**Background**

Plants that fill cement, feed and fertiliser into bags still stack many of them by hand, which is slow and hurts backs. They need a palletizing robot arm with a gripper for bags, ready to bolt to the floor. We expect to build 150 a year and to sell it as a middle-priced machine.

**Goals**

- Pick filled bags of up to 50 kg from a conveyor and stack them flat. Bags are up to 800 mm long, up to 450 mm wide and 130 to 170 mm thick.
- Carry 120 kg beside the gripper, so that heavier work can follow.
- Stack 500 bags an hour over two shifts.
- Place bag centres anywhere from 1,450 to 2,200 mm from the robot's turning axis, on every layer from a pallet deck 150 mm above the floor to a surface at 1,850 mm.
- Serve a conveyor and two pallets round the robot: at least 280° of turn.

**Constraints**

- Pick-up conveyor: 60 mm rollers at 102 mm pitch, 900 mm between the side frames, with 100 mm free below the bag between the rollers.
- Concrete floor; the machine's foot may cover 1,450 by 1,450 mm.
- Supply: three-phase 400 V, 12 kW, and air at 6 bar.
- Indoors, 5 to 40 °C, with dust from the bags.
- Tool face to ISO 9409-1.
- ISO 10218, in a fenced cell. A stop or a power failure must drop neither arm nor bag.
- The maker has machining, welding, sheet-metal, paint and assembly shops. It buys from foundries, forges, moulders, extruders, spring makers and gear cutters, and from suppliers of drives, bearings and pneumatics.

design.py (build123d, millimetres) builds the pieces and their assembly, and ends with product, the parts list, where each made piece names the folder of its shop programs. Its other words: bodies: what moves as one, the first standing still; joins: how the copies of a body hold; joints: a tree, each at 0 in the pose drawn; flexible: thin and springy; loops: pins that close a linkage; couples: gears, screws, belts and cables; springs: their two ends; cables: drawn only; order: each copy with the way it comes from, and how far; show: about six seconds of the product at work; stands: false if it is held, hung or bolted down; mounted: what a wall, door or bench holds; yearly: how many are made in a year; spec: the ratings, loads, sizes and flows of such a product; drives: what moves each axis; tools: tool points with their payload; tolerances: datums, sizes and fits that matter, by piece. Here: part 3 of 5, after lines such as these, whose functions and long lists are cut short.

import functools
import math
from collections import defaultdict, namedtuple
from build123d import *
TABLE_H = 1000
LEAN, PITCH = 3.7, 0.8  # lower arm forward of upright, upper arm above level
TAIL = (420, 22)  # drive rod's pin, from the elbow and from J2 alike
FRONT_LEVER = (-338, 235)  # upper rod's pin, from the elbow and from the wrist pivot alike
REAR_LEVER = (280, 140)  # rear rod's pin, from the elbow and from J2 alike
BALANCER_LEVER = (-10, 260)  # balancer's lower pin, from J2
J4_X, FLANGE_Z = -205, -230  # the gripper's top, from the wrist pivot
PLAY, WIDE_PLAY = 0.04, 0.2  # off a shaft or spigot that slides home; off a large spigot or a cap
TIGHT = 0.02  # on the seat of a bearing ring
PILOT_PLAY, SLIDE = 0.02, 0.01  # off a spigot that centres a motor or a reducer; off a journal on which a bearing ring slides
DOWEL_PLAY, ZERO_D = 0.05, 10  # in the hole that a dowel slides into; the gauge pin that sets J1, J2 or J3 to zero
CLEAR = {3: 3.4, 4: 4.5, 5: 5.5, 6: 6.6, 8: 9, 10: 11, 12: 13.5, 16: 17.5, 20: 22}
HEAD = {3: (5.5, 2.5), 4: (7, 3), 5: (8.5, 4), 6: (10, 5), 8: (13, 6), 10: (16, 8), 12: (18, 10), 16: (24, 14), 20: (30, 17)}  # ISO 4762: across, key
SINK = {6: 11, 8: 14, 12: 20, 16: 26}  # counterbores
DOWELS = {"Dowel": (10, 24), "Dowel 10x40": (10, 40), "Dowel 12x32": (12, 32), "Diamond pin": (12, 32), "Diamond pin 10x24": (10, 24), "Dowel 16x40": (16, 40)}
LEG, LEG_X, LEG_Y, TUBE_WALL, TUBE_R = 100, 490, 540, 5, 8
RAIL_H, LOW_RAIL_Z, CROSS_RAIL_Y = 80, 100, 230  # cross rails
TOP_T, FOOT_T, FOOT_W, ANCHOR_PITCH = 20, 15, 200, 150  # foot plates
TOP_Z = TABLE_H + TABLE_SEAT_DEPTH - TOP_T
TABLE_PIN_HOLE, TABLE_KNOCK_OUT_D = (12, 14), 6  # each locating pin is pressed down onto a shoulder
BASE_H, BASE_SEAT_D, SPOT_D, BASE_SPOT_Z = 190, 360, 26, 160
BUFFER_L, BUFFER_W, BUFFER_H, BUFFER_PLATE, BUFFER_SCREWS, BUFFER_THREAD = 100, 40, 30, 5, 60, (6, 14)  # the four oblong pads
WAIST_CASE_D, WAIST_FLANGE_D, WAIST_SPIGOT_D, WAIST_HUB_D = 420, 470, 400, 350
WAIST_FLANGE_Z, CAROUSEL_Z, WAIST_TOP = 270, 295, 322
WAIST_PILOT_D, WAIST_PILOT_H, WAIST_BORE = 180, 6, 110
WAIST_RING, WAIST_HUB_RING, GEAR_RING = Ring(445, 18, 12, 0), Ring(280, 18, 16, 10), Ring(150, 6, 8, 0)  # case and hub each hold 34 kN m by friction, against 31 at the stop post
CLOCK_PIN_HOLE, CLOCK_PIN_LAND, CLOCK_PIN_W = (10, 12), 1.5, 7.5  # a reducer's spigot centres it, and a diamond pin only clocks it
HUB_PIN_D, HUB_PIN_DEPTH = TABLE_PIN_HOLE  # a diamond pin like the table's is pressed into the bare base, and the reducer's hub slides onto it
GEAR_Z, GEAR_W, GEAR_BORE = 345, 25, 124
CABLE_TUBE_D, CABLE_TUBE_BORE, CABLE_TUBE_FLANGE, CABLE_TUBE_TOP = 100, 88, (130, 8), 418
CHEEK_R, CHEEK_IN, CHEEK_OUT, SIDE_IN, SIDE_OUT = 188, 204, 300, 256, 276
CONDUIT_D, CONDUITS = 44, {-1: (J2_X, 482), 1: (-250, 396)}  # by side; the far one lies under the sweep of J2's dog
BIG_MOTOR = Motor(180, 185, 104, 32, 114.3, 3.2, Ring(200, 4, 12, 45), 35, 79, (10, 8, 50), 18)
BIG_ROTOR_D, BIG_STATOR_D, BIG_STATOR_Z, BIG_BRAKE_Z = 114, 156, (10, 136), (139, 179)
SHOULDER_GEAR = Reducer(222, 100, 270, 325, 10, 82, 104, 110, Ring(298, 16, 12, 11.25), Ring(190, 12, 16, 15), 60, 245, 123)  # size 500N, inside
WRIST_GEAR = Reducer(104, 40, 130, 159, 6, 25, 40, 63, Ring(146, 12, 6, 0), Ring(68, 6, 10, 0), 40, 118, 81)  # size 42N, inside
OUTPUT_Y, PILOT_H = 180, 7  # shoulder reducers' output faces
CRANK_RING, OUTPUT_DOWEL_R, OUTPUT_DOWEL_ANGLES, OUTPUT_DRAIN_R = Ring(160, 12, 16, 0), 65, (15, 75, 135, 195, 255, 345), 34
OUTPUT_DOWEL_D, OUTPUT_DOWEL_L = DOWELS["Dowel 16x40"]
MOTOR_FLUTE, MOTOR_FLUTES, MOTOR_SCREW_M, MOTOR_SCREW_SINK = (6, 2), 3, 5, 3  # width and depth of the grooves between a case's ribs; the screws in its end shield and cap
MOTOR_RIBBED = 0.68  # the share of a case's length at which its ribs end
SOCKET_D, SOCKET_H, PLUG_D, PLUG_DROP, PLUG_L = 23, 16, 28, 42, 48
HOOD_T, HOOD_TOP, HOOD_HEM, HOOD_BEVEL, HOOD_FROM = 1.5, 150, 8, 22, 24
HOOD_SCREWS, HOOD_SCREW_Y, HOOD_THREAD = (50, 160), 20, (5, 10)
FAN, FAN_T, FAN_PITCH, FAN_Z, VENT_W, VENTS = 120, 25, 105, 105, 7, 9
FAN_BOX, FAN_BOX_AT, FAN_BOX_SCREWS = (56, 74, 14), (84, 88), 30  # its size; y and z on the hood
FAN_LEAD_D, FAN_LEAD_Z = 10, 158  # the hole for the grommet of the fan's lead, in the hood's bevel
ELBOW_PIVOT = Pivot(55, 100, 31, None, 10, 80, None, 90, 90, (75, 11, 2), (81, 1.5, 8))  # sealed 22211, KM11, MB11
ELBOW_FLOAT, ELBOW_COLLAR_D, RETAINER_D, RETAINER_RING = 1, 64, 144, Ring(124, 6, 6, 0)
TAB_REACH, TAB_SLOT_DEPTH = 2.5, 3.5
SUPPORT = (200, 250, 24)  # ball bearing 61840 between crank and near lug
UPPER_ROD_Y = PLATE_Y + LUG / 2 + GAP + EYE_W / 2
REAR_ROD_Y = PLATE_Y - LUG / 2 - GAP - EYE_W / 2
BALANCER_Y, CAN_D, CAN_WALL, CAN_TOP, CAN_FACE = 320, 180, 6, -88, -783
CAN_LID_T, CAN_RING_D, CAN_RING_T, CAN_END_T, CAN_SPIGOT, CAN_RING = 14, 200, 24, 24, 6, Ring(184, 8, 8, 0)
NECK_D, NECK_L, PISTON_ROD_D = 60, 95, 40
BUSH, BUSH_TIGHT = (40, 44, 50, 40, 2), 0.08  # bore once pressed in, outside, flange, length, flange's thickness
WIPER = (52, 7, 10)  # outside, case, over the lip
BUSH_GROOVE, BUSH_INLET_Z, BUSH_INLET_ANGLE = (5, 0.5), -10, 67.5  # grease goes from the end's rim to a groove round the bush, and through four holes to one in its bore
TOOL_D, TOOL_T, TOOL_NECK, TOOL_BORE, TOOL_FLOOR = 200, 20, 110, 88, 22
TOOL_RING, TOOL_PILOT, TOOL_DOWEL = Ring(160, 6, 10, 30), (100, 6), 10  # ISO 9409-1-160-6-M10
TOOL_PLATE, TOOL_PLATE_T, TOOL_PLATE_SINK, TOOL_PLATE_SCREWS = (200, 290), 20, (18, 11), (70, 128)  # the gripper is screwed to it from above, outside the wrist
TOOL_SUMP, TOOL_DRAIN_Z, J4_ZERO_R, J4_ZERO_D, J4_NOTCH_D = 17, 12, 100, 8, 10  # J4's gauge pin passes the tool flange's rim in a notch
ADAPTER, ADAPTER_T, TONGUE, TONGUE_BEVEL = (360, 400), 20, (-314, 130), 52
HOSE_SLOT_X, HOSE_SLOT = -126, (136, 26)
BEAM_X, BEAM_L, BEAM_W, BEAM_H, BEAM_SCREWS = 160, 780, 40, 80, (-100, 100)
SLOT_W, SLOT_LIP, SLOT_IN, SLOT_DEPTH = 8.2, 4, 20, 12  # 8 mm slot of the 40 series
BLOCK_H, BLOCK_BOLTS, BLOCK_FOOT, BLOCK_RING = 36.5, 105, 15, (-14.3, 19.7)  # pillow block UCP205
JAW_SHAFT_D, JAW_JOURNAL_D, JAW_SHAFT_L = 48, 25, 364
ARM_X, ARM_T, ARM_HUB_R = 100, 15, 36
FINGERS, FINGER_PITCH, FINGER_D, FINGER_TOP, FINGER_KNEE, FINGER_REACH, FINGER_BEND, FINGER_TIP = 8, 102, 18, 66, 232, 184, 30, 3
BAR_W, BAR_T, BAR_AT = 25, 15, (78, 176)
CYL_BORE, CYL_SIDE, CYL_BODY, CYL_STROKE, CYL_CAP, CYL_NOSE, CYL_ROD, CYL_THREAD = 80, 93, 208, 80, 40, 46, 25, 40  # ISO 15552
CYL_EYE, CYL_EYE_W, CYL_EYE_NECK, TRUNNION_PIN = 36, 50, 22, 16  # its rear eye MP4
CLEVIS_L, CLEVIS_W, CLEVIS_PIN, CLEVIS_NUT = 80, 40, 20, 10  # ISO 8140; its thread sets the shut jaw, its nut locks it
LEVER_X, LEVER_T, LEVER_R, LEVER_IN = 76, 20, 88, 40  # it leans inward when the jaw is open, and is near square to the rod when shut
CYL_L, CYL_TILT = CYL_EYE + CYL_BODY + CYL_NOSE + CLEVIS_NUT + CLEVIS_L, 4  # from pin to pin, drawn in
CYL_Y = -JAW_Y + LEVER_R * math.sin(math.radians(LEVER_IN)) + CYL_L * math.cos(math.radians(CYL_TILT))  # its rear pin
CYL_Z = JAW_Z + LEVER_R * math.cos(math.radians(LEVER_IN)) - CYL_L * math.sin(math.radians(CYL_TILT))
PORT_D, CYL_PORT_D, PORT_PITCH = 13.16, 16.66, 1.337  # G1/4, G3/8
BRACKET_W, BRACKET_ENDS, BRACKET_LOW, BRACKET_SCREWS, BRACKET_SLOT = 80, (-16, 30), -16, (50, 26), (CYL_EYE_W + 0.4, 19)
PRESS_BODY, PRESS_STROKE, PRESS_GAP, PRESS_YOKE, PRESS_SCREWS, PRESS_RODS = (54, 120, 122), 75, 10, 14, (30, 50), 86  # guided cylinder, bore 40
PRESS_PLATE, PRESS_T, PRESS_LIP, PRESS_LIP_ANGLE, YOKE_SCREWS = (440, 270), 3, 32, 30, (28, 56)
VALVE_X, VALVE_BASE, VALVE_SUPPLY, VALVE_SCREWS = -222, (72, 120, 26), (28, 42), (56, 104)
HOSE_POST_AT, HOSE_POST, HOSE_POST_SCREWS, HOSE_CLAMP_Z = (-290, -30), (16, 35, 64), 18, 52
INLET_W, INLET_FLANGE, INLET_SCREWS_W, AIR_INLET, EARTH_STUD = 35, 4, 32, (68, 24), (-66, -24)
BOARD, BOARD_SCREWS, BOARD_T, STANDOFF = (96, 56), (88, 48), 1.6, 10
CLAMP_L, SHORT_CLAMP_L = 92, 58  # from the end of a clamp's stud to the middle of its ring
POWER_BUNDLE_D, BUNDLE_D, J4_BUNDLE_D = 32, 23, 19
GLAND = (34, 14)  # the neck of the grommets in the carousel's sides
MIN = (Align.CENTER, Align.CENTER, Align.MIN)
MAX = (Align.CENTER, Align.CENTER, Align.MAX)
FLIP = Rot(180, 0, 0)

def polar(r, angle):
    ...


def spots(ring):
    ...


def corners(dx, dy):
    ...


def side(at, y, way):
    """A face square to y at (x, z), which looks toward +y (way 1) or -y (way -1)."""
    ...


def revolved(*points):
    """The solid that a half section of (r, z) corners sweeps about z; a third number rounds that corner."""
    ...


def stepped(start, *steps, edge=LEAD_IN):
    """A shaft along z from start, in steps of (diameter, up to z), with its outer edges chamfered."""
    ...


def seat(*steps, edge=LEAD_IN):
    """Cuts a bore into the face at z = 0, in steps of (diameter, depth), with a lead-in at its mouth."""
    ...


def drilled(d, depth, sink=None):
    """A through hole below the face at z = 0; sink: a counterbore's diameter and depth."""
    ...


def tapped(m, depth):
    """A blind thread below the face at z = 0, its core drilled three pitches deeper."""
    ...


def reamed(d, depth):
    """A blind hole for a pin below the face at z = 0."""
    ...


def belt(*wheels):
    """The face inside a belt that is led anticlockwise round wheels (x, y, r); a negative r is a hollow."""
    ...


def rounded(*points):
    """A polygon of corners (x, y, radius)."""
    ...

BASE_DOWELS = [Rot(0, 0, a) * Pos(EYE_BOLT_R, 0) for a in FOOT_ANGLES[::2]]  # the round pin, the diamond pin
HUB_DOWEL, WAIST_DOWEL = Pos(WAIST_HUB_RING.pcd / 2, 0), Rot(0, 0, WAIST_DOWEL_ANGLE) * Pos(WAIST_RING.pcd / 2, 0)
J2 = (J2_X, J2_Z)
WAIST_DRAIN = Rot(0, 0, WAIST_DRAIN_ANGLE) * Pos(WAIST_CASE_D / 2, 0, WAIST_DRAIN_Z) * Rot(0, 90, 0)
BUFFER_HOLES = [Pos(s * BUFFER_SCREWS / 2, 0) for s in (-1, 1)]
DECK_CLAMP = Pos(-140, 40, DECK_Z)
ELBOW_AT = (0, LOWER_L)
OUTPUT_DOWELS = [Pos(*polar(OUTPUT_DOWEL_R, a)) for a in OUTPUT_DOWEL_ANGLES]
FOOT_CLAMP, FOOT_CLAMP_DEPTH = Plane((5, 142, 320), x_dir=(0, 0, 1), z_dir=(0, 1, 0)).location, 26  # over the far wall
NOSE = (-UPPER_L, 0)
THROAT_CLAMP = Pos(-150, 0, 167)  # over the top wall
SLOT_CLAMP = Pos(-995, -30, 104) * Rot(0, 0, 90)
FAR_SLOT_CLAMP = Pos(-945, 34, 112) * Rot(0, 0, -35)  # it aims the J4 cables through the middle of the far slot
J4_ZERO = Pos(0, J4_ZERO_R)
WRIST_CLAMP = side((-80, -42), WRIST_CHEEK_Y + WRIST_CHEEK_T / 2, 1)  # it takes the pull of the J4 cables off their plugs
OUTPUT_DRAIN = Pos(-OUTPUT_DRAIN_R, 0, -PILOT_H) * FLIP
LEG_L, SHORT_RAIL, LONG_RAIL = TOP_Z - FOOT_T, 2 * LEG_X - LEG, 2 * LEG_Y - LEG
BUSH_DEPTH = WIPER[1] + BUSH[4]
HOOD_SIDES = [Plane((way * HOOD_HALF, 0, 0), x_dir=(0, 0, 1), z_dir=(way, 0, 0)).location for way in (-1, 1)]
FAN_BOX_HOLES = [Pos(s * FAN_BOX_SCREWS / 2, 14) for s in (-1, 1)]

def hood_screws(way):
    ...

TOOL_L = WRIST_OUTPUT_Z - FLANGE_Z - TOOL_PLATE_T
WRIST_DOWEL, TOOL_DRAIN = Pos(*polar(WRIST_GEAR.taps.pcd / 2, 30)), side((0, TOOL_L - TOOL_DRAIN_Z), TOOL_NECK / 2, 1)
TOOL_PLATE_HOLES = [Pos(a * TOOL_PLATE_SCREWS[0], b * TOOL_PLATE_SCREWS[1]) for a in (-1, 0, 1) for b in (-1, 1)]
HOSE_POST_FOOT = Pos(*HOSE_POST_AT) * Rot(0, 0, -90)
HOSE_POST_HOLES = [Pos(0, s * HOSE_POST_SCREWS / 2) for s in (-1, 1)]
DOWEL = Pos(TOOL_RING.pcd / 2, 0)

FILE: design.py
BEAM_HOLES = [Pos(s * BEAM_X, y) for s in (-1, 1) for y in BEAM_SCREWS]
BRACKET_THREADS = [Pos(0, sum(BRACKET_ENDS) / 2) * p for p in corners(*BRACKET_SCREWS)]
BRACKET_HOLES = [Rot(0, 0, turn) * Pos(LEVER_X, CYL_Y) * p for turn in (0, 180) for p in BRACKET_THREADS]
VALVE_HOLES = [Pos(VALVE_X, 0) * p for p in corners(*VALVE_SCREWS)]
ADAPTER_HOLES = BEAM_HOLES + BRACKET_HOLES + corners(*PRESS_SCREWS) + [HOSE_POST_FOOT * p for p in HOSE_POST_HOLES]


def make_tool_flange():
    ring = WRIST_GEAR.taps
    with BuildPart() as flange:
        add(stepped(0, (TOOL_D, TOOL_T), (TOOL_NECK, TOOL_L)))
        with Locations(FLIP):
            seat((TOOL_PILOT[0], TOOL_PILOT[1] + 0.5), (TOOL_BORE, TOOL_L - TOOL_FLOOR))
            with Locations(*spots(TOOL_RING)):
                drilled(TOOL_RING.m, TOOL_T)
            with Locations(DOWEL):
                drilled(TOOL_DOWEL, TOOL_T)
        with Locations((0, 0, TOOL_L)):
            seat((WRIST_GEAR.pilot, TOOL_SUMP))
            with Locations(*spots(ring)):
                drilled(CLEAR[ring.m], TOOL_FLOOR)
            with Locations(WRIST_DOWEL):
                reamed(10 + DOWEL_PLAY, 15)
        with Locations(TOOL_DRAIN):
            drilled(6.8, (TOOL_NECK - WRIST_GEAR.pilot) / 2 + 2, (8, 11))
        with Locations(Pos(0, 0, TOOL_T) * J4_ZERO):
            drilled(J4_NOTCH_D, TOOL_T)
    return flange.part


def make_tool_plate():
    with BuildPart() as plate:
        with BuildSketch():
            RectangleRounded(*TOOL_PLATE, 20)
        extrude(amount=TOOL_PLATE_T)
        with Locations((0, 0, TOOL_PLATE_T)):
            for places, d in ((TOOL_PLATE_HOLES, CLEAR[10]), ([DOWEL], TOOL_DOWEL + DOWEL_PLAY), ([J4_ZERO], J4_ZERO_D)):
                with Locations(*places):
                    drilled(d, TOOL_PLATE_T)
        with Locations(FLIP):
            seat((TOOL_PILOT[0], TOOL_PLATE_T))
            with Locations(*spots(TOOL_RING)):
                drilled(CLEAR[TOOL_RING.m], TOOL_PLATE_T, TOOL_PLATE_SINK)
    return plate.part

def make_centring_ring():
    """It reaches from the tool flange through the tool plate into the adapter plate."""
    with BuildPart() as ring:
        add(stepped(-TOOL_PILOT[1], (TOOL_PILOT[0] - PLAY, TOOL_PLATE_T + TOOL_PILOT[1])))
        with Locations((0, 0, TOOL_PLATE_T + TOOL_PILOT[1])):
            seat((TOOL_BORE, TOOL_PLATE_T + 2 * TOOL_PILOT[1]), edge=0)
    return ring.part


HOSE_CLAMP = Pos(-HOSE_POST[0] / 2, 0, HOSE_CLAMP_Z) * Rot(0, -90, 0)


def make_hose_post():
    with BuildPart() as post:
        Box(*HOSE_POST, align=MIN)
        with Locations(FLIP), Locations(*HOSE_POST_HOLES):
            tapped(8, 18)
        with Locations(HOSE_CLAMP):
            drilled(8, HOSE_POST[0])
    return post.part


def adapter_outline():
    x, y = ADAPTER[0] / 2, ADAPTER[1] / 2
    half = [(x, y, 12), (-x, y, 12), (-x, TONGUE[1] / 2, 12)]
    tip = [(TONGUE[0] + TONGUE_BEVEL, TONGUE[1] / 2, 10), (TONGUE[0], HOSE_POST_AT[1] + HOSE_POST[0], 10), (TONGUE[0], -TONGUE[1] / 2, 10)]
    return rounded(*half, *tip, *[(a, -b, r) for a, b, r in half[::-1]])


def make_adapter_plate():
    with BuildPart() as plate:
        extrude(adapter_outline(), ADAPTER_T, dir=(0, 0, -1))
        seat(TOOL_PILOT)
        with BuildSketch(), Locations((HOSE_SLOT_X, 0)):
            SlotOverall(*HOSE_SLOT, rotation=90)
        extrude(amount=-ADAPTER_T, mode=Mode.SUBTRACT)
        for places, d in ((TOOL_PLATE_HOLES, 10), ([DOWEL], TOOL_DOWEL + DOWEL_PLAY), (ADAPTER_HOLES, CLEAR[8]), (VALVE_HOLES, 5)):
            with Locations(*places):
                drilled(d, ADAPTER_T)
    return plate.part


def beam_section():
    """The outline of a 40 x 80 profile with its six slots, and its hollows."""
    slot = [(SLOT_W / 2, 0), (SLOT_W / 2, SLOT_LIP), (SLOT_IN / 2, SLOT_LIP), (SLOT_IN / 2, 7), (5, SLOT_DEPTH)]
    slot = [(-u, v) for u, v in slot] + slot[::-1]
    outline = []
    for turn, (along, out, middles) in enumerate(2 * [(BEAM_W, BEAM_H, (0,)), (BEAM_H, BEAM_W, (-BEAM_W / 2, BEAM_W / 2))]):
        run = [(2 - along / 2, 0), *[(m + u, v) for m in middles for u, v in slot], (along / 2 - 2, 0)]
        outline += [tuple((Rot(0, 0, 90 * turn) * Pos(u, v - out / 2)).position)[:2] for u, v in run]
    cores = [[(x, y + s * BEAM_W / 2) for x, y in (polar(3.4, a) for a in range(0, 360, 15))] for s in (-1, 1)]
    return outline, [*cores, [(-17, -7), (-11, -7), (-5, -13), (5, -13), (11, -7), (17, -7), (17, 7), (11, 7), (5, 13), (-5, 13), (-11, 7), (-17, 7)]]


def make_beam():
    outline, hollows = beam_section()
    with BuildPart() as beam:
        with BuildSketch():
            Polygon(*outline, align=None)
            for hollow in hollows:
                Polygon(*hollow, align=None, mode=Mode.SUBTRACT)
        extrude(amount=BEAM_L / 2, both=True)
    return beam.part


# ---- Jaws: the shaft along x, the fingers hanging down z as when shut
ARM_BACK = -FINGER_D / 2 - BAR_T
BAR_L = (FINGERS - 1) * FINGER_PITCH + FINGER_D + 8
JAW_SHOULDER, JAW_COLLAR = BEAM_X + BLOCK_RING[0], (32, 8)
ARM_SCREWS = [Plane((ARM_BACK, -at, ARM_T / 2), x_dir=(0, 1, 0), z_dir=(1, 0, 0)).location for at in BAR_AT]


def make_jaw_shaft():
    journal, (collar, long) = JAW_JOURNAL_D - 0.02, JAW_COLLAR
    with BuildPart() as shaft:
        add(stepped(-JAW_SHAFT_L / 2, (journal, -JAW_SHOULDER), (collar, long - JAW_SHOULDER), (JAW_SHAFT_D, JAW_SHOULDER - long), (collar, JAW_SHOULDER), (journal, JAW_SHAFT_L / 2)))
    return shaft.part


def make_swing_arm():
    end = -BAR_AT[1] - BAR_W / 2
    with BuildPart() as arm:
        with BuildSketch():
            Circle(ARM_HUB_R)
            add(rounded((ARM_BACK, 0, 0), (-30, 19, 0), (ARM_BACK - 33, -40, 30), (ARM_BACK - 28, end, 10), (ARM_BACK, end, 0)))
            Circle(JAW_SHAFT_D / 2 + 0.2, mode=Mode.SUBTRACT)
        extrude(amount=ARM_T)
        with Locations(*ARM_SCREWS):
            tapped(8, 15)
    return arm.part


def make_jaw_lever():
    with BuildPart() as lever:
        with BuildSketch():
            add(belt((0, 0, ARM_HUB_R), (80, 70, -60), (0, LEVER_R, 20), (-80, 70, -60)))
            Circle(JAW_SHAFT_D / 2 + 0.2, mode=Mode.SUBTRACT)
            with Locations((0, LEVER_R)):
                Circle(CLEVIS_PIN / 2, mode=Mode.SUBTRACT)
        extrude(amount=LEVER_T)
    return lever.part


def make_finger():
    with BuildPart() as finger:
        with BuildLine(Plane.YZ):
            FilletPolyline((0, -FINGER_TOP), (0, -FINGER_KNEE), (FINGER_REACH, -FINGER_KNEE), radius=FINGER_BEND)
        with BuildSketch(Plane.XY.offset(-FINGER_TOP)):
            Circle(FINGER_D / 2)
        sweep()
        chamfer(finger.faces().filter_by(GeomType.PLANE).edges(), FINGER_TIP)
    return finger.part


def make_finger_bar():
    with BuildPart() as bar:
        Box(BAR_L, BAR_W, BAR_T, align=MIN)
        with Locations((-ARM_X, 0, BAR_T), (ARM_X, 0, BAR_T)):
            drilled(CLEAR[8], BAR_T)
    return bar.part


BRACKET_H = -CYL_Z - ADAPTER_T


def make_cylinder_bracket():
    """Its pin along x at the origin."""
    with BuildPart() as bracket:
        with Locations((0, sum(BRACKET_ENDS) / 2, BRACKET_H)):
            Box(BRACKET_W, BRACKET_ENDS[1] - BRACKET_ENDS[0], BRACKET_H - BRACKET_LOW, align=MAX)
        with Locations((0, 0, BRACKET_SLOT[1])):
            Box(BRACKET_SLOT[0], 200, 50, align=MAX, mode=Mode.SUBTRACT)
        Cylinder(TRUNNION_PIN / 2, BRACKET_W, rotation=(0, 90, 0), mode=Mode.SUBTRACT)
        with Locations((0, 0, BRACKET_H)), Locations(*BRACKET_THREADS):
            tapped(8, 18)
    return bracket.part


HeadedPin = namedtuple("HeadedPin", "d grip clip groove")  # clip, DIN 471: inside, outside, thickness; the width of its groove
FRONT_PIN, REAR_PIN = HeadedPin(CLEVIS_PIN, CLEVIS_W, (19, 23.2, 1.2), 1.3), HeadedPin(TRUNNION_PIN, BRACKET_W, (15.2, 22, 1), 1.1)
PIN_PLAY, PIN_TIP, PIN_HEAD = 0.3, 5, (6, 4)  # the head: wider than the pin, and high


def headed_blank(size):
    return stepped(-size.grip - PIN_PLAY - PIN_TIP, (size.d - PLAY, 0), (size.d + PIN_HEAD[0], PIN_HEAD[1]), edge=0.8)


def headed_pin(size):
    with BuildPart() as pin:
        add(headed_blank(size))
        add(Pos(0, 0, -size.grip - PIN_PLAY - size.groove) * ring(*size.clip[:2], size.groove), mode=Mode.SUBTRACT)
    return pin.part


def make_clevis_pin():
    return headed_pin(FRONT_PIN)


def make_trunnion_pin():
    return headed_pin(REAR_PIN)


PRESS_R = 4  # inside the bends of its lips


def make_press_plate():
    """Its top at z = 0, the long edges turned up."""
    def section(y, z, r):
        a = math.radians(PRESS_LIP_ANGLE)
        knee = PRESS_PLATE[1] / 2 + (r - PRESS_R) * math.tan(a / 2) + PRESS_R * math.tan(a / 2)
        reach = PRESS_LIP + r * math.tan(a / 2)
        return [(y * knee, z, r), (y * (knee + reach * math.cos(a)), z + reach * math.sin(a), 0)]

    below = (-PRESS_T, PRESS_R + PRESS_T)
    with BuildPart() as plate:
        extrude(Plane.YZ * rounded(*section(1, *below), *section(1, 0, PRESS_R)[::-1], *section(-1, 0, PRESS_R), *section(-1, *below)[::-1]), PRESS_PLATE[0] / 2, both=True)
        with Locations(*corners(*YOKE_SCREWS)):
            drilled(CLEAR[6], PRESS_T)
    return plate.part


# ---- Bought: fasteners, bearings and seals
def hexagon(flats, z0, z1, mode=Mode.ADD):
    with BuildSketch(Plane.XY.offset(z0)) as sketch:
        RegularPolygon(flats / 2, 6, major_radius=False)
    extrude(sketch.sketch, z1 - z0, mode=mode)


def shank(m, length):
    return [(0, -length), (m / 2 - 0.6, -length), (m / 2, 0.6 - length), (m / 2, 0)]


def cap_screw(m, length):
    across, key = HEAD[m]
    with BuildPart() as screw:
        add(revolved(*shank(m, length), (across / 2, 0), (across / 2, 0.9 * m), (across / 2 - 0.1 * m, m), (0, m)))
        hexagon(key, 0.45 * m, m, Mode.SUBTRACT)
    return screw.part


def button_screw(m, length):
    across, high = {4: 7.6, 5: 9.5, 6: 10.5}[m], 0.55 * m
    with BuildPart() as screw:
        add(revolved(*shank(m, length), (across / 2, 0), (across / 2, 0.15 * high), (0.42 * across, 0.6 * high), (0.25 * across, high), (0, high)))
        hexagon({4: 2.5, 5: 3, 6: 4}[m], 0.4 * high, high, Mode.SUBTRACT)
    return screw.part


def set_screw(m, length):
    with BuildPart() as screw:
        add(revolved(*shank(m, length), (0, 0)))
        hexagon(m / 2, -0.39 * length, 0, Mode.SUBTRACT)
    return screw.part


def hex_bolt(m, length, flats, high):
    with BuildPart() as bolt:
        add(revolved(*shank(m, length), (0, 0)))
        hexagon(flats, 0, high)
    return bolt.part


def nut(m, flats, high):
    with BuildPart() as part:
        hexagon(flats, 0, high)
        Cylinder(m / 2, high, align=MIN, mode=Mode.SUBTRACT)
    return part.part


def ring(bore, outside, high):
    return revolved((bore / 2, 0), (outside / 2, 0), (outside / 2, high), (bore / 2, high))


def o_ring(bore, cord):
    return Solid.make_torus((bore + cord) / 2, cord / 2)


def lock_nut(pivot):
    across, high, _ = pivot.nut
    with BuildPart() as part:
        add(revolved((pivot.bore / 2, 0), (across / 2 - 4, 0), (across / 2, 2.5), (across / 2, high), (pivot.bore / 2, high)))
        with PolarLocations(across / 2, 4):
            Box(5, 6, 2 * high, mode=Mode.SUBTRACT)
    return part.part


def tab_washer(pivot):
    """One tab lies in the shaft's slot, and one is bent up into a slot of the nut."""
    across, thick, tab = pivot.washer
    with BuildPart() as washer:
        add(ring(pivot.bore, across, thick))
        with Locations((pivot.bore / 2, 0)):
            Box(2 * TAB_REACH, tab, thick, align=MIN)
        with Locations((pivot.nut[0] / 2 - 1, 0)):
            Box(thick, 5, 6, align=MIN)
    return washer.part


def spherical_ring(outer):
    """A spherical roller bearing: its outer ring, or its inner ring with the rollers."""
    bore, outside, wide = ELBOW_PIVOT[:3]
    ball = Pos(0, 0, wide / 2) * Solid.make_sphere(0.47 * outside - (0 if outer else 0.04))
    if outer:
        return ring(bore, outside, wide) - ball
    return (ball & Pos(0, 0, 3) * ring(bore + 2, outside, wide - 6)) + ring(bore, ELBOW_COLLAR_D + 2, wide)


def raceway(pivot, z):
    """The radius of a tapered bearing's outer raceway, z from the cup's back."""
    return pivot.od / 2 - 0.2 * (pivot.od - pivot.bore) + 0.25 * z * 14.5 / pivot.cup


def bearing_cup(pivot):
    return revolved((raceway(pivot, 0), 0), (pivot.od / 2, 0, 1), (pivot.od / 2, pivot.cup), (raceway(pivot, pivot.cup), pivot.cup))


def bearing_cone(pivot):
    """Inner ring and rollers, its back at z = width."""
    r, rib = pivot.bore / 2, 0.8 * pivot.width
    return revolved((r, 0.4), (r + 3.5, 0.4), (r + 3.5, 2), (raceway(pivot, 2) - 0.04, 2), (raceway(pivot, rib) - 0.04, rib), (r + 7, rib), (r + 7, pivot.width), (r, pivot.width, 1))


def shaft_seal(shaft, outside, wide):
    r, big = shaft / 2, outside / 2
    return revolved((r, 0), (r + 2.5, 0), (r + 2.5, wide - 2), (big - 2, wide - 2), (big - 2, 0), (big, 0), (big, wide), (r + 1, wide), (r, 2))


def support_ring(outer):
    bore, outside, wide = SUPPORT
    middle = (bore + outside) / 4
    if outer:
        return revolved((middle + 4, 0), (outside / 2, 0, 1.5), (outside / 2, wide, 1.5), (middle + 4, wide), (middle + 4, 18), (middle + 7, 15), (middle + 7, 9), (middle + 4, 6))
    return revolved((bore / 2, 0, 1.5), (middle - 4, 0), (middle - 4, 6.1), (middle + 3.9, 6.1), (middle + 6.9, 9.1), (middle + 6.9, 14.9), (middle + 3.9, 17.9), (middle - 4, 17.9), (middle - 4, wide), (bore / 2, wide, 1.5))


def make_eye_bolt():
    with BuildPart() as bolt:
        add(revolved(*shank(16, 27), (17.5, 0), (17.5, 5.4), (4, 12), (0, 12)))
        with Locations(Location((0, 0, 30.5), (90, 0, 0))):
            Torus(24.5, 7)
    return bolt.part


def round_buffer(size):
    return revolved(*shank(size.m, size.stud), (size.d / 2, 0), (size.d / 2, size.h, 3), (0, size.h))


def make_buffer_pad():
    with BuildPart() as block:
        with BuildSketch():
            RectangleRounded(BUFFER_L, BUFFER_W, 4)
        extrude(amount=BUFFER_H)
        fillet(block.edges().group_by(Axis.Z)[-1], 2)
        with Locations((0, 0, BUFFER_H)), Locations(*BUFFER_HOLES):
            drilled(CLEAR[BUFFER_THREAD[0]], BUFFER_H, (SINK[BUFFER_THREAD[0]], BUFFER_H - BUFFER_PLATE))
    return block.part


def diamond_pin(d, length, shank_l, land, width):
    """Above its shank it is relieved but for two lands, on +y and -y."""
    with BuildPart() as part:
        add(stepped(0, (d + TIGHT, shank_l), (d, length)))
        with BuildSketch(Plane.XY.offset(shank_l)):
            Circle(d)
            half = [(land / 2, -d / 2), (width / 2, -d / 6), (width / 2, d / 6), (land / 2, d / 2), (0, d / 2 + 1)]
            Polygon(*half, *[(-x, -y) for x, y in half], align=None, mode=Mode.SUBTRACT)
        extrude(amount=length - shank_l, mode=Mode.SUBTRACT)
    return part.part


def make_grease_nipple():
    with BuildPart() as nipple:
        add(revolved(*shank(8, 5.5), (2.5, 0), (2.2, 6), (3.25, 7.5), (2, 10), (0, 10)))
        hexagon(9, 0, 3)
    return nipple.part


def make_bush():
    bore, outside, flange, length, lip = BUSH
    (wide, deep), z = BUSH_GROOVE, BUSH_DEPTH - CAN_END_T - BUSH_INLET_Z
    with BuildPart() as bush:
        add(revolved((bore / 2 + 0.04, lip - length), (outside / 2, lip - length), (outside / 2, 0), (flange / 2, 0), (flange / 2, lip), (bore / 2 + 0.04, lip)))
        with Locations((0, 0, z - wide / 2)):
            add([ring(outside - 2 * deep, flange, wide), ring(bore, bore + 2 * deep, wide)], mode=Mode.SUBTRACT)
        with Locations(Pos(0, 0, z) * Rot(90, 0, 0), Pos(0, 0, z) * Rot(0, 90, 0)):
            Cylinder(1.5, flange, mode=Mode.SUBTRACT)
    return bush.part


def make_wiper():
    r, (outside, case, lip) = PISTON_ROD_D / 2, WIPER
    return revolved((r + 2, 0), (outside / 2, 0), (outside / 2, case), (r + 3, case), (r + 1, lip), (r, lip), (r, lip - 1), (r + 2, case - 3))


def key(motor, tight=0):
    wide, high, length = motor.key
    with BuildPart() as part:
        with BuildSketch(Plane.YZ.offset(motor.shaft / 2 - 0.6 * high)), Locations((0, 4 + length / 2 - motor.shaft_l)):
            SlotOverall(length - tight, wide - 0.02 - tight, rotation=90)
        extrude(amount=high)
    return part.part


# ---- Bought: servo motors, with stator, brake and encoder
def motor_sockets(motor):
    """Power, then encoder; z outward and x toward the flange."""
    return [Plane((s * 0.12 * motor.side, 2 - motor.side / 2, motor.length - 35), x_dir=(0, 0, -1), z_dir=(0, -1, 0)).location for s in (-1, 1)]


def motor_inside(motor):
    """Diameters of rotor and stator, and the stretches of stator, brake and encoder."""
    encoder = (motor.length + 4, motor.length + motor.cap_l - 8)
    if motor is BIG_MOTOR:
        return BIG_ROTOR_D, BIG_STATOR_D, BIG_STATOR_Z, BIG_BRAKE_Z, encoder
    return 0.46 * motor.side, 0.84 * motor.side, (motor.flange + 8, MOTOR_RIBBED * motor.length), (0.73 * motor.length, motor.length - 10), encoder


def motor_case(motor):
    _, stator_d, stator, brake, encoder = motor_inside(motor)
    head = Pos(0, 0, -MOTOR_SCREW_SINK) * button_screw(MOTOR_SCREW_M, 4)
    with BuildPart() as case:
        with BuildSketch():
            RectangleRounded(motor.side, motor.side, 0.12 * motor.side)
        extrude(amount=motor.flange)
        with BuildSketch(Plane.XY.offset(motor.flange)) as section:
            Rectangle(motor.side - 4, motor.side - 4)
            chamfer(section.vertices(), 0.28 * motor.side)
        extrude(amount=motor.length - motor.flange)
        with Locations((0, 0, MOTOR_RIBBED * motor.length + 3), (0, 0, motor.flange + 12)):  # joints of the end shields
            add(ring(motor.side - 5, 2 * motor.side, 2), mode=Mode.SUBTRACT)
        with BuildSketch(Plane.XY.offset(motor.flange + 18)):
            with PolarLocations((0.72 * motor.side - 4) / math.sqrt(2), 4, 45), GridLocations(0, 0.11 * motor.side, 1, MOTOR_FLUTES):
                Rectangle(2 * MOTOR_FLUTE[1], MOTOR_FLUTE[0])
        extrude(amount=MOTOR_RIBBED * motor.length - motor.flange - 18, mode=Mode.SUBTRACT)
        for z, r in ((motor.length, 0.41 * motor.side), (motor.length + motor.cap_l, motor.cap_d / 2 - 17)):
            with Locations((0, 0, z)), PolarLocations(r, 4, 45):
                drilled(2 * MOTOR_SCREW_M + 1, MOTOR_SCREW_SINK)
                add(head)
        add(revolved((0, -motor.spigot_l), ((motor.spigot - PILOT_PLAY) / 2, -motor.spigot_l), ((motor.spigot - PILOT_PLAY) / 2, 1), (0, 1)))
        add(revolved((0, motor.length - 1), (motor.cap_d / 2, motor.length - 1), (motor.cap_d / 2 - 2, motor.length + motor.cap_l, 8), (0, motor.length + motor.cap_l)))
        with Locations(*motor_sockets(motor)):
            Cylinder(SOCKET_D / 2, SOCKET_H, align=MIN)
        for d, (z0, z1) in ((stator_d, stator), (0.7 * motor.side, brake), (motor.cap_d - 24, encoder), (motor.shaft + 0.1, (-motor.spigot_l, encoder[1]))):
            with Locations((0, 0, z0)):
                Cylinder(d / 2, z1 - z0, align=MIN, mode=Mode.SUBTRACT)
        with Locations((0, 0, motor.flange)), Locations(*spots(motor.ring)):
            drilled(CLEAR[motor.ring.m], motor.flange)
        if motor is BIG_MOTOR:
            for way, face in zip((-1, 1), HOOD_SIDES):
                with Locations(face * Pos(0, 0, -HOOD_T)), Locations(*hood_screws(way)):
                    drilled(*HOOD_THREAD)
    return case.part


def motor_stator(motor):
    rotor_d, stator_d, (z0, z1), _, _ = motor_inside(motor)
    r, big = rotor_d / 2 + 0.8, stator_d / 2
    return revolved((r, z0 + 14), (r + 4, z0 + 14), (r + 4, z0 + 2, 4), (big - 8, z0 + 2, 4), (big - 8, z0 + 14), (big, z0 + 14), (big, z1 - 14), (big - 8, z1 - 14), (big - 8, z1 - 2, 4), (r + 4, z1 - 2, 4), (r + 4, z1 - 14), (r, z1 - 14))


def motor_rotor(motor):
    rotor_d, _, (z0, z1), _, encoder = motor_inside(motor)
    with BuildPart() as rotor:
        add(stepped(-motor.shaft_l, (motor.shaft, z0 + 14), (rotor_d, z1 - 14), (motor.shaft, encoder[1] - 4)))
        add(key(motor, 0.04), mode=Mode.SUBTRACT)
    return rotor.part


def motor_brake(motor):
    z0, z1 = motor_inside(motor)[3]
    r, big = motor.shaft / 2 + 0.5, 0.35 * motor.side
    return revolved((r, z0), (big, z0), (big, z0 + 5), (big - 8, z0 + 5), (big - 8, z0 + 11), (big, z0 + 11), (big, z1), (r, z1))


def motor_encoder(motor):
    z0, z1 = motor_inside(motor)[4]
    r, big = motor.shaft / 2 + 0.5, motor.cap_d / 2 - 12
    return revolved((r, z0), (big, z0), (big, z0 + 4), (big - 5, z0 + 4), (big - 5, z1 - 2), (r, z1 - 2))


def make_motor_plug():
    with BuildPart() as plug:
        add(stepped(2, (PLUG_D, 20), (PLUG_D - 3, PLUG_DROP + 14)))
        with Locations(Pos(0, 0, PLUG_DROP) * Rot(0, 90, 0)):
            add(stepped(0, (PLUG_D - 6, PLUG_L - 14), (PLUG_D - 3, PLUG_L)))
        Cylinder(SOCKET_D / 2, SOCKET_H, align=MIN, mode=Mode.SUBTRACT)
    return plug.part


def make_fan():
    with BuildPart() as fan:
        with BuildSketch():
            RectangleRounded(FAN, FAN, 6)
            Circle(FAN / 2 - 3, mode=Mode.SUBTRACT)
            Circle(22)
            with Locations(*corners(FAN_PITCH, FAN_PITCH)):
                Circle(2, mode=Mode.SUBTRACT)
        extrude(amount=-FAN_T)
        with PolarLocations(FAN / 4 + 9, 7), Locations(Pos(0, 0, -FAN_T / 2) * Rot(35, 0, 0)):
            Box(FAN / 2 - 20, 24, 1.5)
    return fan.part


def make_fan_box():
    with BuildPart() as box:
        with BuildSketch():
            RectangleRounded(*FAN_BOX[:2], 12)
        extrude(amount=FAN_BOX[2], taper=8)
        with Locations(*FAN_BOX_HOLES):
            Cylinder(2, 10, align=MIN, mode=Mode.SUBTRACT)
    return box.part


# ---- Bought: cycloidal reducers, each as case, output and input
SHOULDER_O_RING, WRIST_O_RING, WAIST_O_RING, HUB_O_RING = (244, 4), (127, 2), (394, 4), (200, 4)
TUBE_O_RING, J1_O_RING, J4_O_RING = (122, 4), (107, 3.5), (105, 2.5)  # on the cable tube's flange, and under the motors' spigots; all are squeezed by a fifth
WRIST_O_RING_Z, WAIST_O_RING_Z = 52, 308


def main_bearings(d, z0, z1, play=0):
    """The pair of angular contact bearings between a reducer's output and its case, as one collar."""
    deep = 0.03 * d
    return revolved((d / 2 - 1, z0 - play), (d / 2, z0 - play), (d / 2 + deep + play, z0 + deep - play), (d / 2 + deep + play, z1 - deep + play), (d / 2, z1 + play), (d / 2 - 1, z1 + play))


def reducer_case(gear):
    r = gear.output / 2 + 0.3
    with BuildPart() as case:
        add(stepped(gear.case_z, (gear.case - PLAY, gear.seat_z), (gear.flange - PILOT_PLAY, gear.back_z), (gear.case - PILOT_PLAY, gear.top)))
        Cylinder(r, gear.top, align=MIN, mode=Mode.SUBTRACT)
        add(main_bearings(gear.output, gear.case_z + 8, gear.top - 16, 0.06), mode=Mode.SUBTRACT)
        with Locations((0, 0, gear.back_z)), Locations(*spots(gear.ring)):
            drilled(CLEAR[gear.ring.m], gear.back_z - gear.seat_z)
        if gear is SHOULDER_GEAR:
            add(Pos(0, 0, gear.top - 3.2) * ring(SHOULDER_O_RING[0] - 1.2, SHOULDER_O_RING[0] + 9.2, 4), mode=Mode.SUBTRACT)
            with Locations(Pos(0, 0, gear.seat_z) * FLIP), PolarLocations(gear.ring.pcd / 2, 2):
                drilled(*CLOCK_PIN_HOLE)
        else:
            add(Pos(0, 0, WRIST_O_RING_Z - 1.4) * ring(WRIST_O_RING[0], gear.flange, 2.8), mode=Mode.SUBTRACT)
    return case.part


def input_hub_z(gear, motor):
    return gear.motor_z - motor.shaft_l - 8


def reducer_output(gear, motor):
    with BuildPart() as output:
        add(stepped(-PILOT_H, (gear.pilot - PLAY, 0), (gear.output, gear.top - 4)))
        add(main_bearings(gear.output, gear.case_z + 8, gear.top - 16))
        for d, z in ((0.55 * gear.hub + 2, 20), (gear.hub + 2, input_hub_z(gear, motor) - 2)):
            with Locations((0, 0, z)):
                Cylinder(d / 2, gear.top, align=MIN, mode=Mode.SUBTRACT)
        with Locations(FLIP), Locations(*spots(gear.taps)):
            drilled(gear.taps.m, 1.8 * gear.taps.m)
        if gear is SHOULDER_GEAR:
            with Locations((0, 0, gear.top)), Locations(*spots(CRANK_RING)):
                drilled(CLEAR[CRANK_RING.m], gear.top)
            with Locations(*[p * FLIP for p in OUTPUT_DOWELS]):
                drilled(OUTPUT_DOWEL_D, OUTPUT_DOWEL_L / 2)
            with Locations(OUTPUT_DRAIN):
                drilled(6, gear.top + PILOT_H, (8, 11))
        else:
            with Locations(Rot(0, 0, 180) * WRIST_DOWEL * FLIP):
                drilled(10, 12)
            with Locations(Pos(gear.pilot / 2 - 6, 0, -PILOT_H) * FLIP):  # the grease's way out
                drilled(6, gear.top + PILOT_H)
    return output.part


def over_key(gear, motor, height):
    """A place above the middle of the motor's key, in the reducer's frame, looking outward."""
    return Pos(motor.shaft / 2 + 0.4 * motor.key[1] + height, 0, gear.motor_z - motor.shaft_l + 4 + motor.key[2] / 2) * Rot(0, 90, 0)


def reducer_input(gear, motor):
    end, hub = gear.motor_z - 10, input_hub_z(gear, motor)
    with BuildPart() as shaft:
        add(stepped(21, (0.55 * gear.hub, hub), (gear.hub, end)))
        with Locations((0, 0, end)):
            seat((motor.shaft, end - hub - 6))
            Box(motor.shaft / 2 + 0.4 * motor.key[1] + 0.2, motor.key[0], end - hub - 6, align=(Align.MIN, Align.CENTER, Align.MAX), mode=Mode.SUBTRACT)
        with Locations(over_key(gear, motor, -1)):
            Cylinder(3, gear.hub / 2, align=MIN, mode=Mode.SUBTRACT)  # M6 set screw
    return shaft.part


def make_waist_case():
    with BuildPart() as case:
        add(stepped(BASE_H + 6, (WAIST_CASE_D, WAIST_FLANGE_Z), (WAIST_FLANGE_D, CAROUSEL_Z), (WAIST_SPIGOT_D - PLAY, WAIST_TOP), edge=2))
        add(stepped(0, (WAIST_HUB_D + 0.6, WAIST_TOP - 5.7), (149.5, WAIST_TOP), edge=0), mode=Mode.SUBTRACT)
        add(main_bearings(WAIST_HUB_D, BASE_H + 20, CAROUSEL_Z, 0.06), mode=Mode.SUBTRACT)
        add(Pos(0, 0, WAIST_O_RING_Z - 2.7) * ring(WAIST_O_RING[0], WAIST_FLANGE_D, 5.4), mode=Mode.SUBTRACT)
        add(Pos(0, 0, BASE_H + 32) * ring(WAIST_CASE_D - 8, WAIST_FLANGE_D, 14), mode=Mode.SUBTRACT)
        with Locations((0, 0, CAROUSEL_Z)), Locations(*spots(WAIST_RING)):
            drilled(CLEAR[WAIST_RING.m], CAROUSEL_Z - WAIST_FLANGE_Z)
        with Locations(Pos(0, 0, CAROUSEL_Z) * WAIST_DOWEL):
            drilled(*CLOCK_PIN_HOLE)
        with Locations(WAIST_DRAIN):
            drilled(6, (WAIST_CASE_D - WAIST_HUB_D) / 2, (8, 11))
    return case.part


def make_waist_hub():
    with BuildPart() as hub:
        add(stepped(BASE_H - WAIST_PILOT_H, (WAIST_PILOT_D - WIDE_PLAY, BASE_H), (WAIST_HUB_D, WAIST_TOP - 6)))
        add(main_bearings(WAIST_HUB_D, BASE_H + 20, CAROUSEL_Z))
        with Locations((0, 0, WAIST_TOP - 6)):
            seat((166, 7), (150, 86), (WAIST_BORE, WAIST_TOP), edge=0)
        add(Pos(0, 0, BASE_H) * ring(HUB_O_RING[0] - 1.2, HUB_O_RING[0] + 9.2, 3.2), mode=Mode.SUBTRACT)
        with Locations(Pos(0, 0, BASE_H) * FLIP), Locations(*spots(WAIST_HUB_RING)):
            drilled(WAIST_HUB_RING.m, 30)
        with Locations(Pos(0, 0, BASE_H) * HUB_DOWEL * FLIP):
            drilled(HUB_PIN_D + DOWEL_PLAY, DOWELS["Diamond pin"][1] - HUB_PIN_DEPTH + 2)
    return hub.part


def make_waist_input():
    with BuildPart() as sleeve:
        add(stepped(WAIST_TOP - 91, (149.4, WAIST_TOP - 12), (164, WAIST_TOP - 5.8), (149.4, WAIST_TOP + 0.1), (176, GEAR_Z), (GEAR_BORE - PLAY, GEAR_Z + 8)))
        Cylinder(WAIST_BORE / 2, GEAR_Z + 8, align=MIN, mode=Mode.SUBTRACT)
        with Locations((0, 0, GEAR_Z)), Locations(*spots(GEAR_RING)):
            drilled(GEAR_RING.m, 17)
    return sleeve.part


# ---- Bought: connectors, clamps and grommets
def inlet(sizes):
    _, _, w, pitch = sizes
    with BuildPart() as housing:
        with BuildSketch():
            RectangleRounded(pitch + 10, INLET_W + 8, 4)
            with Locations(*corners(pitch, INLET_SCREWS_W)):
                Circle(CLEAR[4] / 2, mode=Mode.SUBTRACT)
        extrude(amount=INLET_FLANGE)
        with BuildSketch(Plane.XY.offset(INLET_FLANGE)):
            RectangleRounded(pitch - 10, INLET_W + 6, 6)
            RectangleRounded(w - 2, INLET_W - 2, 3, mode=Mode.SUBTRACT)
        extrude(amount=24)
        with BuildSketch(Plane.XY.offset(18)):  # a locking lever at each end
            RectangleRounded(pitch + 36, INLET_W + 10, 4)
            Rectangle(pitch + 24, INLET_W + 5, mode=Mode.SUBTRACT)
            Rectangle(pitch - 50, 2 * INLET_W, mode=Mode.SUBTRACT)
        extrude(amount=8)
        Box(w - 4, INLET_W - 4, 22, align=MAX)
        with Locations((0, 0, INLET_FLANGE)), GridLocations(10, 12, w // 12, 2):
            Cylinder(1.5, 12, align=MIN)
    return housing.part


def make_air_inlet():
    with BuildPart() as union:
        add(stepped(-24, (16, 0), (17, 18)))
        hexagon(22, 0, 6)
        Cylinder(4, 60, mode=Mode.SUBTRACT)
    return union.part


def stud_clamp(length, bore):
    """The end of its stud at the origin, the bundle along x."""
    with BuildPart() as clamp:
        add(stepped(0, (8, length - 30), (12, length - bore / 2 - 1), edge=0.6))
        with Locations(Pos(-8, 0, length) * Rot(0, 90, 0)):
            add(ring(bore, bore + 8, 16))
    return clamp.part


def grommet(body, holes):
    with BuildPart() as rubber:
        add(body)
        for d, x, y in holes:
            with Locations((x, y)):
                Cylinder(d / 2, 60, mode=Mode.SUBTRACT)
    return rubber.part


def make_tube_liner():
    """A rounded mouth for the J1 tube, in which the cables lie loose."""
    r = CABLE_TUBE_BORE / 2 + 0.04
    return revolved((r - 5, -14), (r - 1, -14), (r, -12), (r, 0), (r + 4, 0), (r + 4, 8), (r - 5, 8, 7))


def make_conduit_grommet():
    return grommet(stepped(SIDE_IN - SIDE_OUT, (CONDUIT_D + 3, 0), (CONDUIT_D + 10, 3), GLAND), [(BUNDLE_D, 0, 0)])


def make_fan_grommet():
    return grommet(stepped(-HOOD_T - 1, (FAN_LEAD_D + 0.4, 0), (FAN_LEAD_D + 6, 4), (FAN_LEAD_D, 14)), [(3, 0, 0)])


def make_hose_grommet():
    with BuildPart() as rubber:
        for wider, high, mode in ((0.6, -ADAPTER_T, Mode.ADD), (6, 2, Mode.ADD), (-4, -ADAPTER_T, Mode.SUBTRACT), (-4, 2, Mode.SUBTRACT)):
            with BuildSketch():
                SlotOverall(HOSE_SLOT[0] + wider, HOSE_SLOT[1] + wider, rotation=90)
            extrude(amount=high, mode=mode)
    return rubber.part


def make_standoff():
    with BuildPart() as part:
        add(revolved(*shank(3, 5), (0, 0)))
        hexagon(5.5, 0, STANDOFF)
        with Locations((0, 0, STANDOFF)):
            drilled(3, 8)
    return part.part


# ---- Bought: the gripper's bearings and pneumatics
BLOCK_GRUB = Pos(0, BLOCK_RING[1] - 4.7, BLOCK_H + JAW_JOURNAL_D / 2 - 0.01 + 6)
CYL_PORTS = [Plane((0, -CYL_SIDE / 2, CYL_EYE + z), x_dir=(-1, 0, 0), z_dir=(0, -1, 0)).location for z in (24, CYL_BODY - 24)]
PRESS_PORTS = [Plane((x, PRESS_BODY[1] / 2, -32), x_dir=(0, 0, -1), z_dir=(0, 1, 0)).location for x in (-13, 13)]
SWITCH = (5, 4.5, 26)
# A switch lies over each piston at each end of its stroke. The robot lifts only when both jaws report shut, and the press plate has left its top without reaching its bottom: it lies on a bag.
CYL_SWITCHES = [Pos(0, -CYL_SIDE / 2 + 1.5, CYL_EYE + (CYL_BODY + s * CYL_STROKE) / 2) for s in (-1, 1)]  # open, shut
PRESS_SWITCHES = [Pos(0, -PRESS_BODY[1] / 2, -30 - z) for z in (0, PRESS_STROKE)]  # raised, run right out
VALVE_OUTLETS = [Plane((-VALVE_BASE[0] / 2, (k - 2.5) * 16, VALVE_BASE[2] - 7), x_dir=(0, 1, 0), z_dir=(-1, 0, 0)).location for k in range(6)]

VALVE_INLETS = [Plane((VALVE_SUPPLY[0] / 2, SHORT_CLAMP_L - 4 - HOSE_POST_AT[1] + y, 9), x_dir=(0, 1, 0), z_dir=(1, 0, 0)).location for y in (8, -8)]  # air, signals


def make_slot_nut():
    """Its shoulders on z = 0, the slot along y."""
    with BuildPart() as part:
        with BuildSketch(Plane.XZ):
            half = [(4.5, -6.4), (6.75, -4), (6.75, 0), (3.9, 0), (3.9, 2.5)]
            Polygon(*half, *[(-x, z) for x, z in half[::-1]], align=None)
        extrude(amount=11, both=True)
        Cylinder(4, 20, mode=Mode.SUBTRACT)
    return part.part


def make_pillow_block():
    """Its foot on z = 0, the shaft along y."""
    with BuildPart() as block:
        with BuildSketch():
            RectangleRounded(140, 38, 11)
            with Locations((-BLOCK_BOLTS / 2, 0), (BLOCK_BOLTS / 2, 0)):
                SlotOverall(18, 13, mode=Mode.SUBTRACT)
        extrude(amount=BLOCK_FOOT)
        with BuildSketch(Plane.XZ):
            Polygon((-39, 8), (39, 8), (34.5, BLOCK_H), (-34.5, BLOCK_H), align=None)
            with Locations((0, BLOCK_H)):
                Circle(34.5)
        extrude(amount=11.5, both=True)
        for way in (-1, 1):
            with Locations(side((0, BLOCK_H), way * 11.5, way)):
                seat((50, 3), (33.8, 12), edge=0)
    return block.part


def make_block_ring():
    with BuildPart() as part:
        with Locations(side((0, BLOCK_H), BLOCK_RING[0], 1)):
            add(ring(JAW_JOURNAL_D, 33.7, BLOCK_RING[1] - BLOCK_RING[0]))
        with Locations(BLOCK_GRUB):
            drilled(6, 8)
    return part.part


def make_cylinder_body():
    """Its rear pin along x at the origin, the rod toward +z."""
    with BuildPart() as body:
        with BuildSketch(Plane.XY.offset(CYL_EYE_NECK)):
            RectangleRounded(CYL_SIDE, CYL_SIDE, 6.5)
        extrude(amount=CYL_EYE - CYL_EYE_NECK + CYL_CAP)
        with BuildSketch(Plane.XY.offset(CYL_EYE + CYL_BODY - CYL_CAP)):
            RectangleRounded(CYL_SIDE, CYL_SIDE, 6.5)
        extrude(amount=CYL_CAP)
        with BuildSketch(Plane.XY.offset(CYL_EYE + CYL_CAP)):
            RectangleRounded(CYL_SIDE - 3, CYL_SIDE - 3, 8)
            with PolarLocations(CYL_SIDE / 2 - 1.5, 4):
                Rectangle(2 * SWITCH[1], SWITCH[0], mode=Mode.SUBTRACT)
        extrude(amount=CYL_BODY - 2 * CYL_CAP)
        add(stepped(CYL_EYE + CYL_BODY - 2, (45, CYL_EYE + CYL_BODY + 27)))
        with BuildSketch(Plane.YZ):
            SlotCenterPoint((0, 10), (0, 20), 2 * TRUNNION_PIN)
            Circle(TRUNNION_PIN / 2, mode=Mode.SUBTRACT)
        extrude(amount=CYL_EYE_W / 2, both=True)
        add(stepped(CYL_EYE + CYL_CAP, (CYL_BORE, CYL_EYE + CYL_BODY - CYL_CAP), (CYL_ROD + 0.1, CYL_L), edge=0), mode=Mode.SUBTRACT)
        with Locations(*CYL_PORTS):
            drilled(CYL_PORT_D, 10)
    return body.part


def make_cylinder_rod():
    shoulder = CYL_L - CLEVIS_L - CLEVIS_NUT
    return stepped(CYL_EYE + CYL_CAP, (CYL_BORE - 0.1, CYL_EYE + CYL_BODY - CYL_CAP - CYL_STROKE), (CYL_ROD, shoulder), (20, shoulder + CYL_THREAD), edge=0.5)


def make_clevis():
    """Its pin along x at the origin."""
    half = CLEVIS_W / 2
    with BuildPart() as fork:
        with BuildSketch(Plane.YZ):
            add(rounded((-half, -CLEVIS_L, 0), (half, -CLEVIS_L, 0), (half, 25, 15), (-half, 25, 15)))
            Circle(CLEVIS_PIN / 2, mode=Mode.SUBTRACT)
        extrude(amount=half, both=True)
        Box(half + 0.3, CLEVIS_W, CLEVIS_L, mode=Mode.SUBTRACT)
        with Locations((0, 0, -CLEVIS_L / 2)):
            drilled(20, CLEVIS_L / 2)
    return fork.part


def make_press_body():
    with BuildPart() as body:
        with BuildSketch():
            RectangleRounded(*PRESS_BODY[:2], 4)
            with Locations((0, -PRESS_BODY[1] / 2)):
                Rectangle(SWITCH[0], 2 * SWITCH[1], mode=Mode.SUBTRACT)
        extrude(amount=-PRESS_BODY[2])
        add(stepped(-PRESS_BODY[2], (16.1, 10 - PRESS_BODY[2]), (40, -22), edge=0), mode=Mode.SUBTRACT)
        with Locations((0, -PRESS_RODS / 2, -4), (0, PRESS_RODS / 2, -4)):
            drilled(16.1, PRESS_BODY[2])
        with Locations(*corners(*PRESS_SCREWS)):
            drilled(8, 18)
        with Locations(*PRESS_PORTS):
            drilled(PORT_D, 8)
    return body.part


YOKE_Z = -PRESS_BODY[2] - PRESS_GAP - PRESS_STROKE - PRESS_YOKE  # its underside, run out


def make_press_rods():
    with BuildPart() as rods:
        with BuildSketch(Plane.XY.offset(YOKE_Z)):
            RectangleRounded(PRESS_BODY[0] - 8, PRESS_BODY[1] - 4, 4)
            with Locations(*corners(*YOKE_SCREWS)):
                Circle(3, mode=Mode.SUBTRACT)
        extrude(amount=PRESS_YOKE)
        add(stepped(YOKE_Z + 1, (16, 10 - PRESS_BODY[2]), (39.9, -22 - PRESS_STROKE), edge=0))
        with Locations((0, -PRESS_RODS / 2), (0, PRESS_RODS / 2)):
            add(stepped(YOKE_Z + 1, (16, -6 - PRESS_STROKE), edge=0))
    return rods.part


def elbow_fitting(d, flats):
    with BuildPart() as fitting:
        add(revolved(*shank(d, 7), (7, 0), (7, 24, 4), (0, 24)))
        hexagon(flats, 0, 6)
        with Locations(Pos(0, 0, 16) * Rot(0, 90, 0)):
            add(stepped(0, (12, 18), (14, 23), edge=0))
    return fitting.part


def make_cylinder_switch():
    with BuildPart() as switch:
        Box(*SWITCH, align=(Align.CENTER, Align.MIN, Align.CENTER))
    return switch.part


def make_valve_island():
    with BuildPart() as island:
        Box(*VALVE_BASE, align=MIN)
        with Locations((0, 0, VALVE_BASE[2])):
            with GridLocations(0, 24, 1, 3):
                Box(66, 22, 34, align=MIN)
                with Locations((-12, 0, 34)):
                    Box(30, 21, 28, align=MIN)  # coil
            with Locations(*corners(*VALVE_SCREWS)):
                drilled(CLEAR[5], VALVE_BASE[2])
        with Locations(*VALVE_OUTLETS):
            Cylinder(6.5, 14, align=MIN)
        with Locations((0, (VALVE_BASE[1] + VALVE_SUPPLY[1]) / 2)):
            Box(*VALVE_SUPPLY, VALVE_BASE[2], align=MIN)
        with Locations(*VALVE_INLETS):
            Cylinder(7.5, 14, align=MIN)
    return island.part


# ---- Where the links stand
def pivot_at(frame, at):
    return Pos((frame * Pos(at[0], 0, at[1])).position)


BASE = Pos(0, 0, TABLE_H)
SHOULDER = pivot_at(BASE, J2)
LOWER, CRANK = SHOULDER * Rot(0, -LEAN, 0), SHOULDER * Rot(0, PITCH, 0)
ELBOW = pivot_at(LOWER, ELBOW_AT)
UPPER = ELBOW * Rot(0, PITCH, 0)
WRIST = pivot_at(UPPER, NOSE)
DRIVE_ROD = pivot_at(CRANK, TAIL) * Rot(0, -LEAN, 0)
REAR_ROD = pivot_at(SHOULDER, REAR_LEVER) * Pos(0, REAR_ROD_Y, 0) * Rot(0, -90 - LEAN, 0) * Rot(90, 0, 0)
UPPER_ROD = pivot_at(ELBOW, FRONT_LEVER) * Pos(0, UPPER_ROD_Y, 0) * Rot(0, 180 + PITCH, 0) * Rot(90, 0, 0)
BALANCER_PIN = pivot_at(SHOULDER, BALANCER_LEVER)
BALANCER = Plane(ELBOW.position + Vector(0, BALANCER_Y, 0), x_dir=Vector(0, 1, 0).cross(ELBOW.position - BALANCER_PIN.position), z_dir=ELBOW.position - BALANCER_PIN.position).location
TOOL = WRIST * Pos(J4_X, 0, FLANGE_Z)
VALVES, PRESS = TOOL * Pos(VALVE_X, 0) * Rot(0, 0, 180), TOOL * Pos(0, 0, -ADAPTER_T)
CLAMPS = (BASE * DECK_CLAMP * Pos(0, 0, -9), LOWER * FOOT_CLAMP * Pos(0, 0, -5) * FLIP, UPPER * THROAT_CLAMP * Pos(0, 0, -5) * FLIP)
ARCH_CLAMPS = (UPPER * SLOT_CLAMP * Pos(0, 0, -3) * FLIP, TOOL * HOSE_POST_FOOT * HOSE_CLAMP * Pos(0, 0, -4) * FLIP)
J4_CLAMPS = (UPPER * FAR_SLOT_CLAMP * Pos(0, 0, -3) * FLIP, WRIST * WRIST_CLAMP * Pos(0, 0, -11))
LINKS = {"carousel": BASE, "lower arm": LOWER, "crank": CRANK, "upper arm": UPPER, "elbow plate": ELBOW, "wrist": WRIST}
UP, DOWN, NEAR, FAR, ACROSS, BACK = (0, 0, 1), (0, 0, -1), (0, -1, 0), (0, 1, 0), (1, 0, 0), (-1, 0, 0)

places, bodies, joins, joints, couples, drives, loops = defaultdict(list), defaultdict(list), [], [], [], [], []


def at(place):
    return [round(v, 4) for v in place.position]


def way(place, local=(0, 0, 1)):
    return [round(v, 6) for v in (place * Pos(local)).position - place.position]


def copy(name, place, body, *joined):
    """Places one more copy of a piece on a body; joined: pairs of (copy, kind of join)."""
    places[name].append(place)
    name = f"{name}-{len(places[name])}"
    bodies[body].append(name)
    joins.extend([name, other, kind] for other, kind in joined)
    return name


def put(names, side_, travel=100):
    return {"put": [names] if isinstance(names, str) else list(names), "from": list(side_), "travel": travel}


def first(*names):
    return {"put": list(names)}


def screws(name, face, pattern, body):
    """Puts a screw at each place of a pattern on a face. Socket screws are of class 12.9; every screw and stud is set with thread locker."""
    return put([copy(name, face * p, body) for p in pattern], way(face), int(name.rpartition("x")[2]) + 5)


def screwed_in(name, place, body, travel=20):
    """A nipple, plug, clamp or buffer in its thread."""
    return put(copy(name, place, body), way(place), travel)


def padded(face, body):
    """An oblong buffer and its two screws."""
    return [put(copy("Buffer pad", face, body), way(face), 20), screws("Screw M6x16", face * Pos(0, 0, BUFFER_PLATE), BUFFER_HOLES, body)]


def dowels(name, face, pattern, body, holder, deep=None):
    """Presses dowels into a face of holder, by half their length unless deep is given."""
    length = DOWELS[name][1]
    return put([copy(name, face * p * Pos(0, 0, -(deep or length / 2)), body, (holder, "press")) for p in pattern], way(face * pattern[0]), length)


def spigot_ring(name, face, motor_, sizes, body):
    """The O-ring on the floor of a motor's seat."""
    return put(copy(name, face * Pos(0, 0, -motor_.spigot_l - 0.4 * sizes[1]), body), way(face), 20)


def joint(name, on, moves, place, axis, kind="hinge", **more):
    joints.append({"name": name, "type": kind, "on": on, "moves": moves, "at": at(place), "axis": list(axis), **more})


def loop(one, other, place, axis=FAR):
    loops.append({"between": [one, other], "at": at(place), "axis": list(axis)})


# ---- Table
def table():
    feet = [copy("Foot plate", p, "ground") for p in corners(2 * LEG_X, 2 * LEG_Y)]
    legs = [copy("Leg", p * Pos(0, 0, FOOT_T), "ground", (foot, "weld")) for p, foot in zip(corners(2 * LEG_X, 2 * LEG_Y), feet)]
    steps, high = [first(feet[0]), put(legs[0], UP)], TOP_Z - RAIL_H / 2
    long_rails = [[copy("Long rail", Pos(s * LEG_X, LONG_RAIL / 2, z) * Rot(90, 0, 0), "ground", *((leg, "weld") for leg in pair)) for z in (LOW_RAIL_Z, high)] for s, pair in ((-1, legs[:2]), (1, legs[2:]))]
    along_x = lambda y, z: Plane((-SHORT_RAIL / 2, y, z), x_dir=(0, 1, 0), z_dir=(1, 0, 0)).location
    short_rails = [[copy("Short rail", along_x(s * LEG_Y, z), "ground", *((leg, "weld") for leg in pair)) for z in (LOW_RAIL_Z, high)] for s, pair in ((-1, legs[::2]), (1, legs[1::2]))]
    cross = [copy("Short rail", along_x(s * CROSS_RAIL_Y, high), "ground", *((pair[1], "weld") for pair in long_rails)) for s in (-1, 1)]
    top = copy("Table top", Pos(0, 0, TOP_Z), "ground", *((rail, "weld") for rail in cross + [pair[1] for pair in long_rails + short_rails]))
    steps += [put(long_rails[0], FAR), put(short_rails[0], (1, 0, 0)), put(legs[1], FAR), put(legs[2], (1, 0, 0)), put(long_rails[1], FAR), put(short_rails[1], (1, 0, 0))]
    return feet, steps + [put(legs[3], UP, LEG_L), put(feet[1:], DOWN), put(cross, UP), put(top, UP),
                          dowels("Dowel 12x32", BASE, BASE_DOWELS[:1], "ground", top, TABLE_PIN_HOLE[1]), dowels("Diamond pin", BASE, BASE_DOWELS[1:], "ground", top, TABLE_PIN_HOLE[1])]


# ---- Motors and reducers
def motor(axis, size, name, face, body):
    """Places a motor; gives its copies, its stator and its rotor."""
    parts = [copy(f"{name} {part}", face, body) for part in ("case", "stator", "brake", "encoder")]
    rotor = copy(f"{name} rotor", face, f"{axis} rotor")
    joint(f"{axis} rotor", body, f"{axis} rotor", face, way(face))
    return parts + [rotor], parts[1], rotor
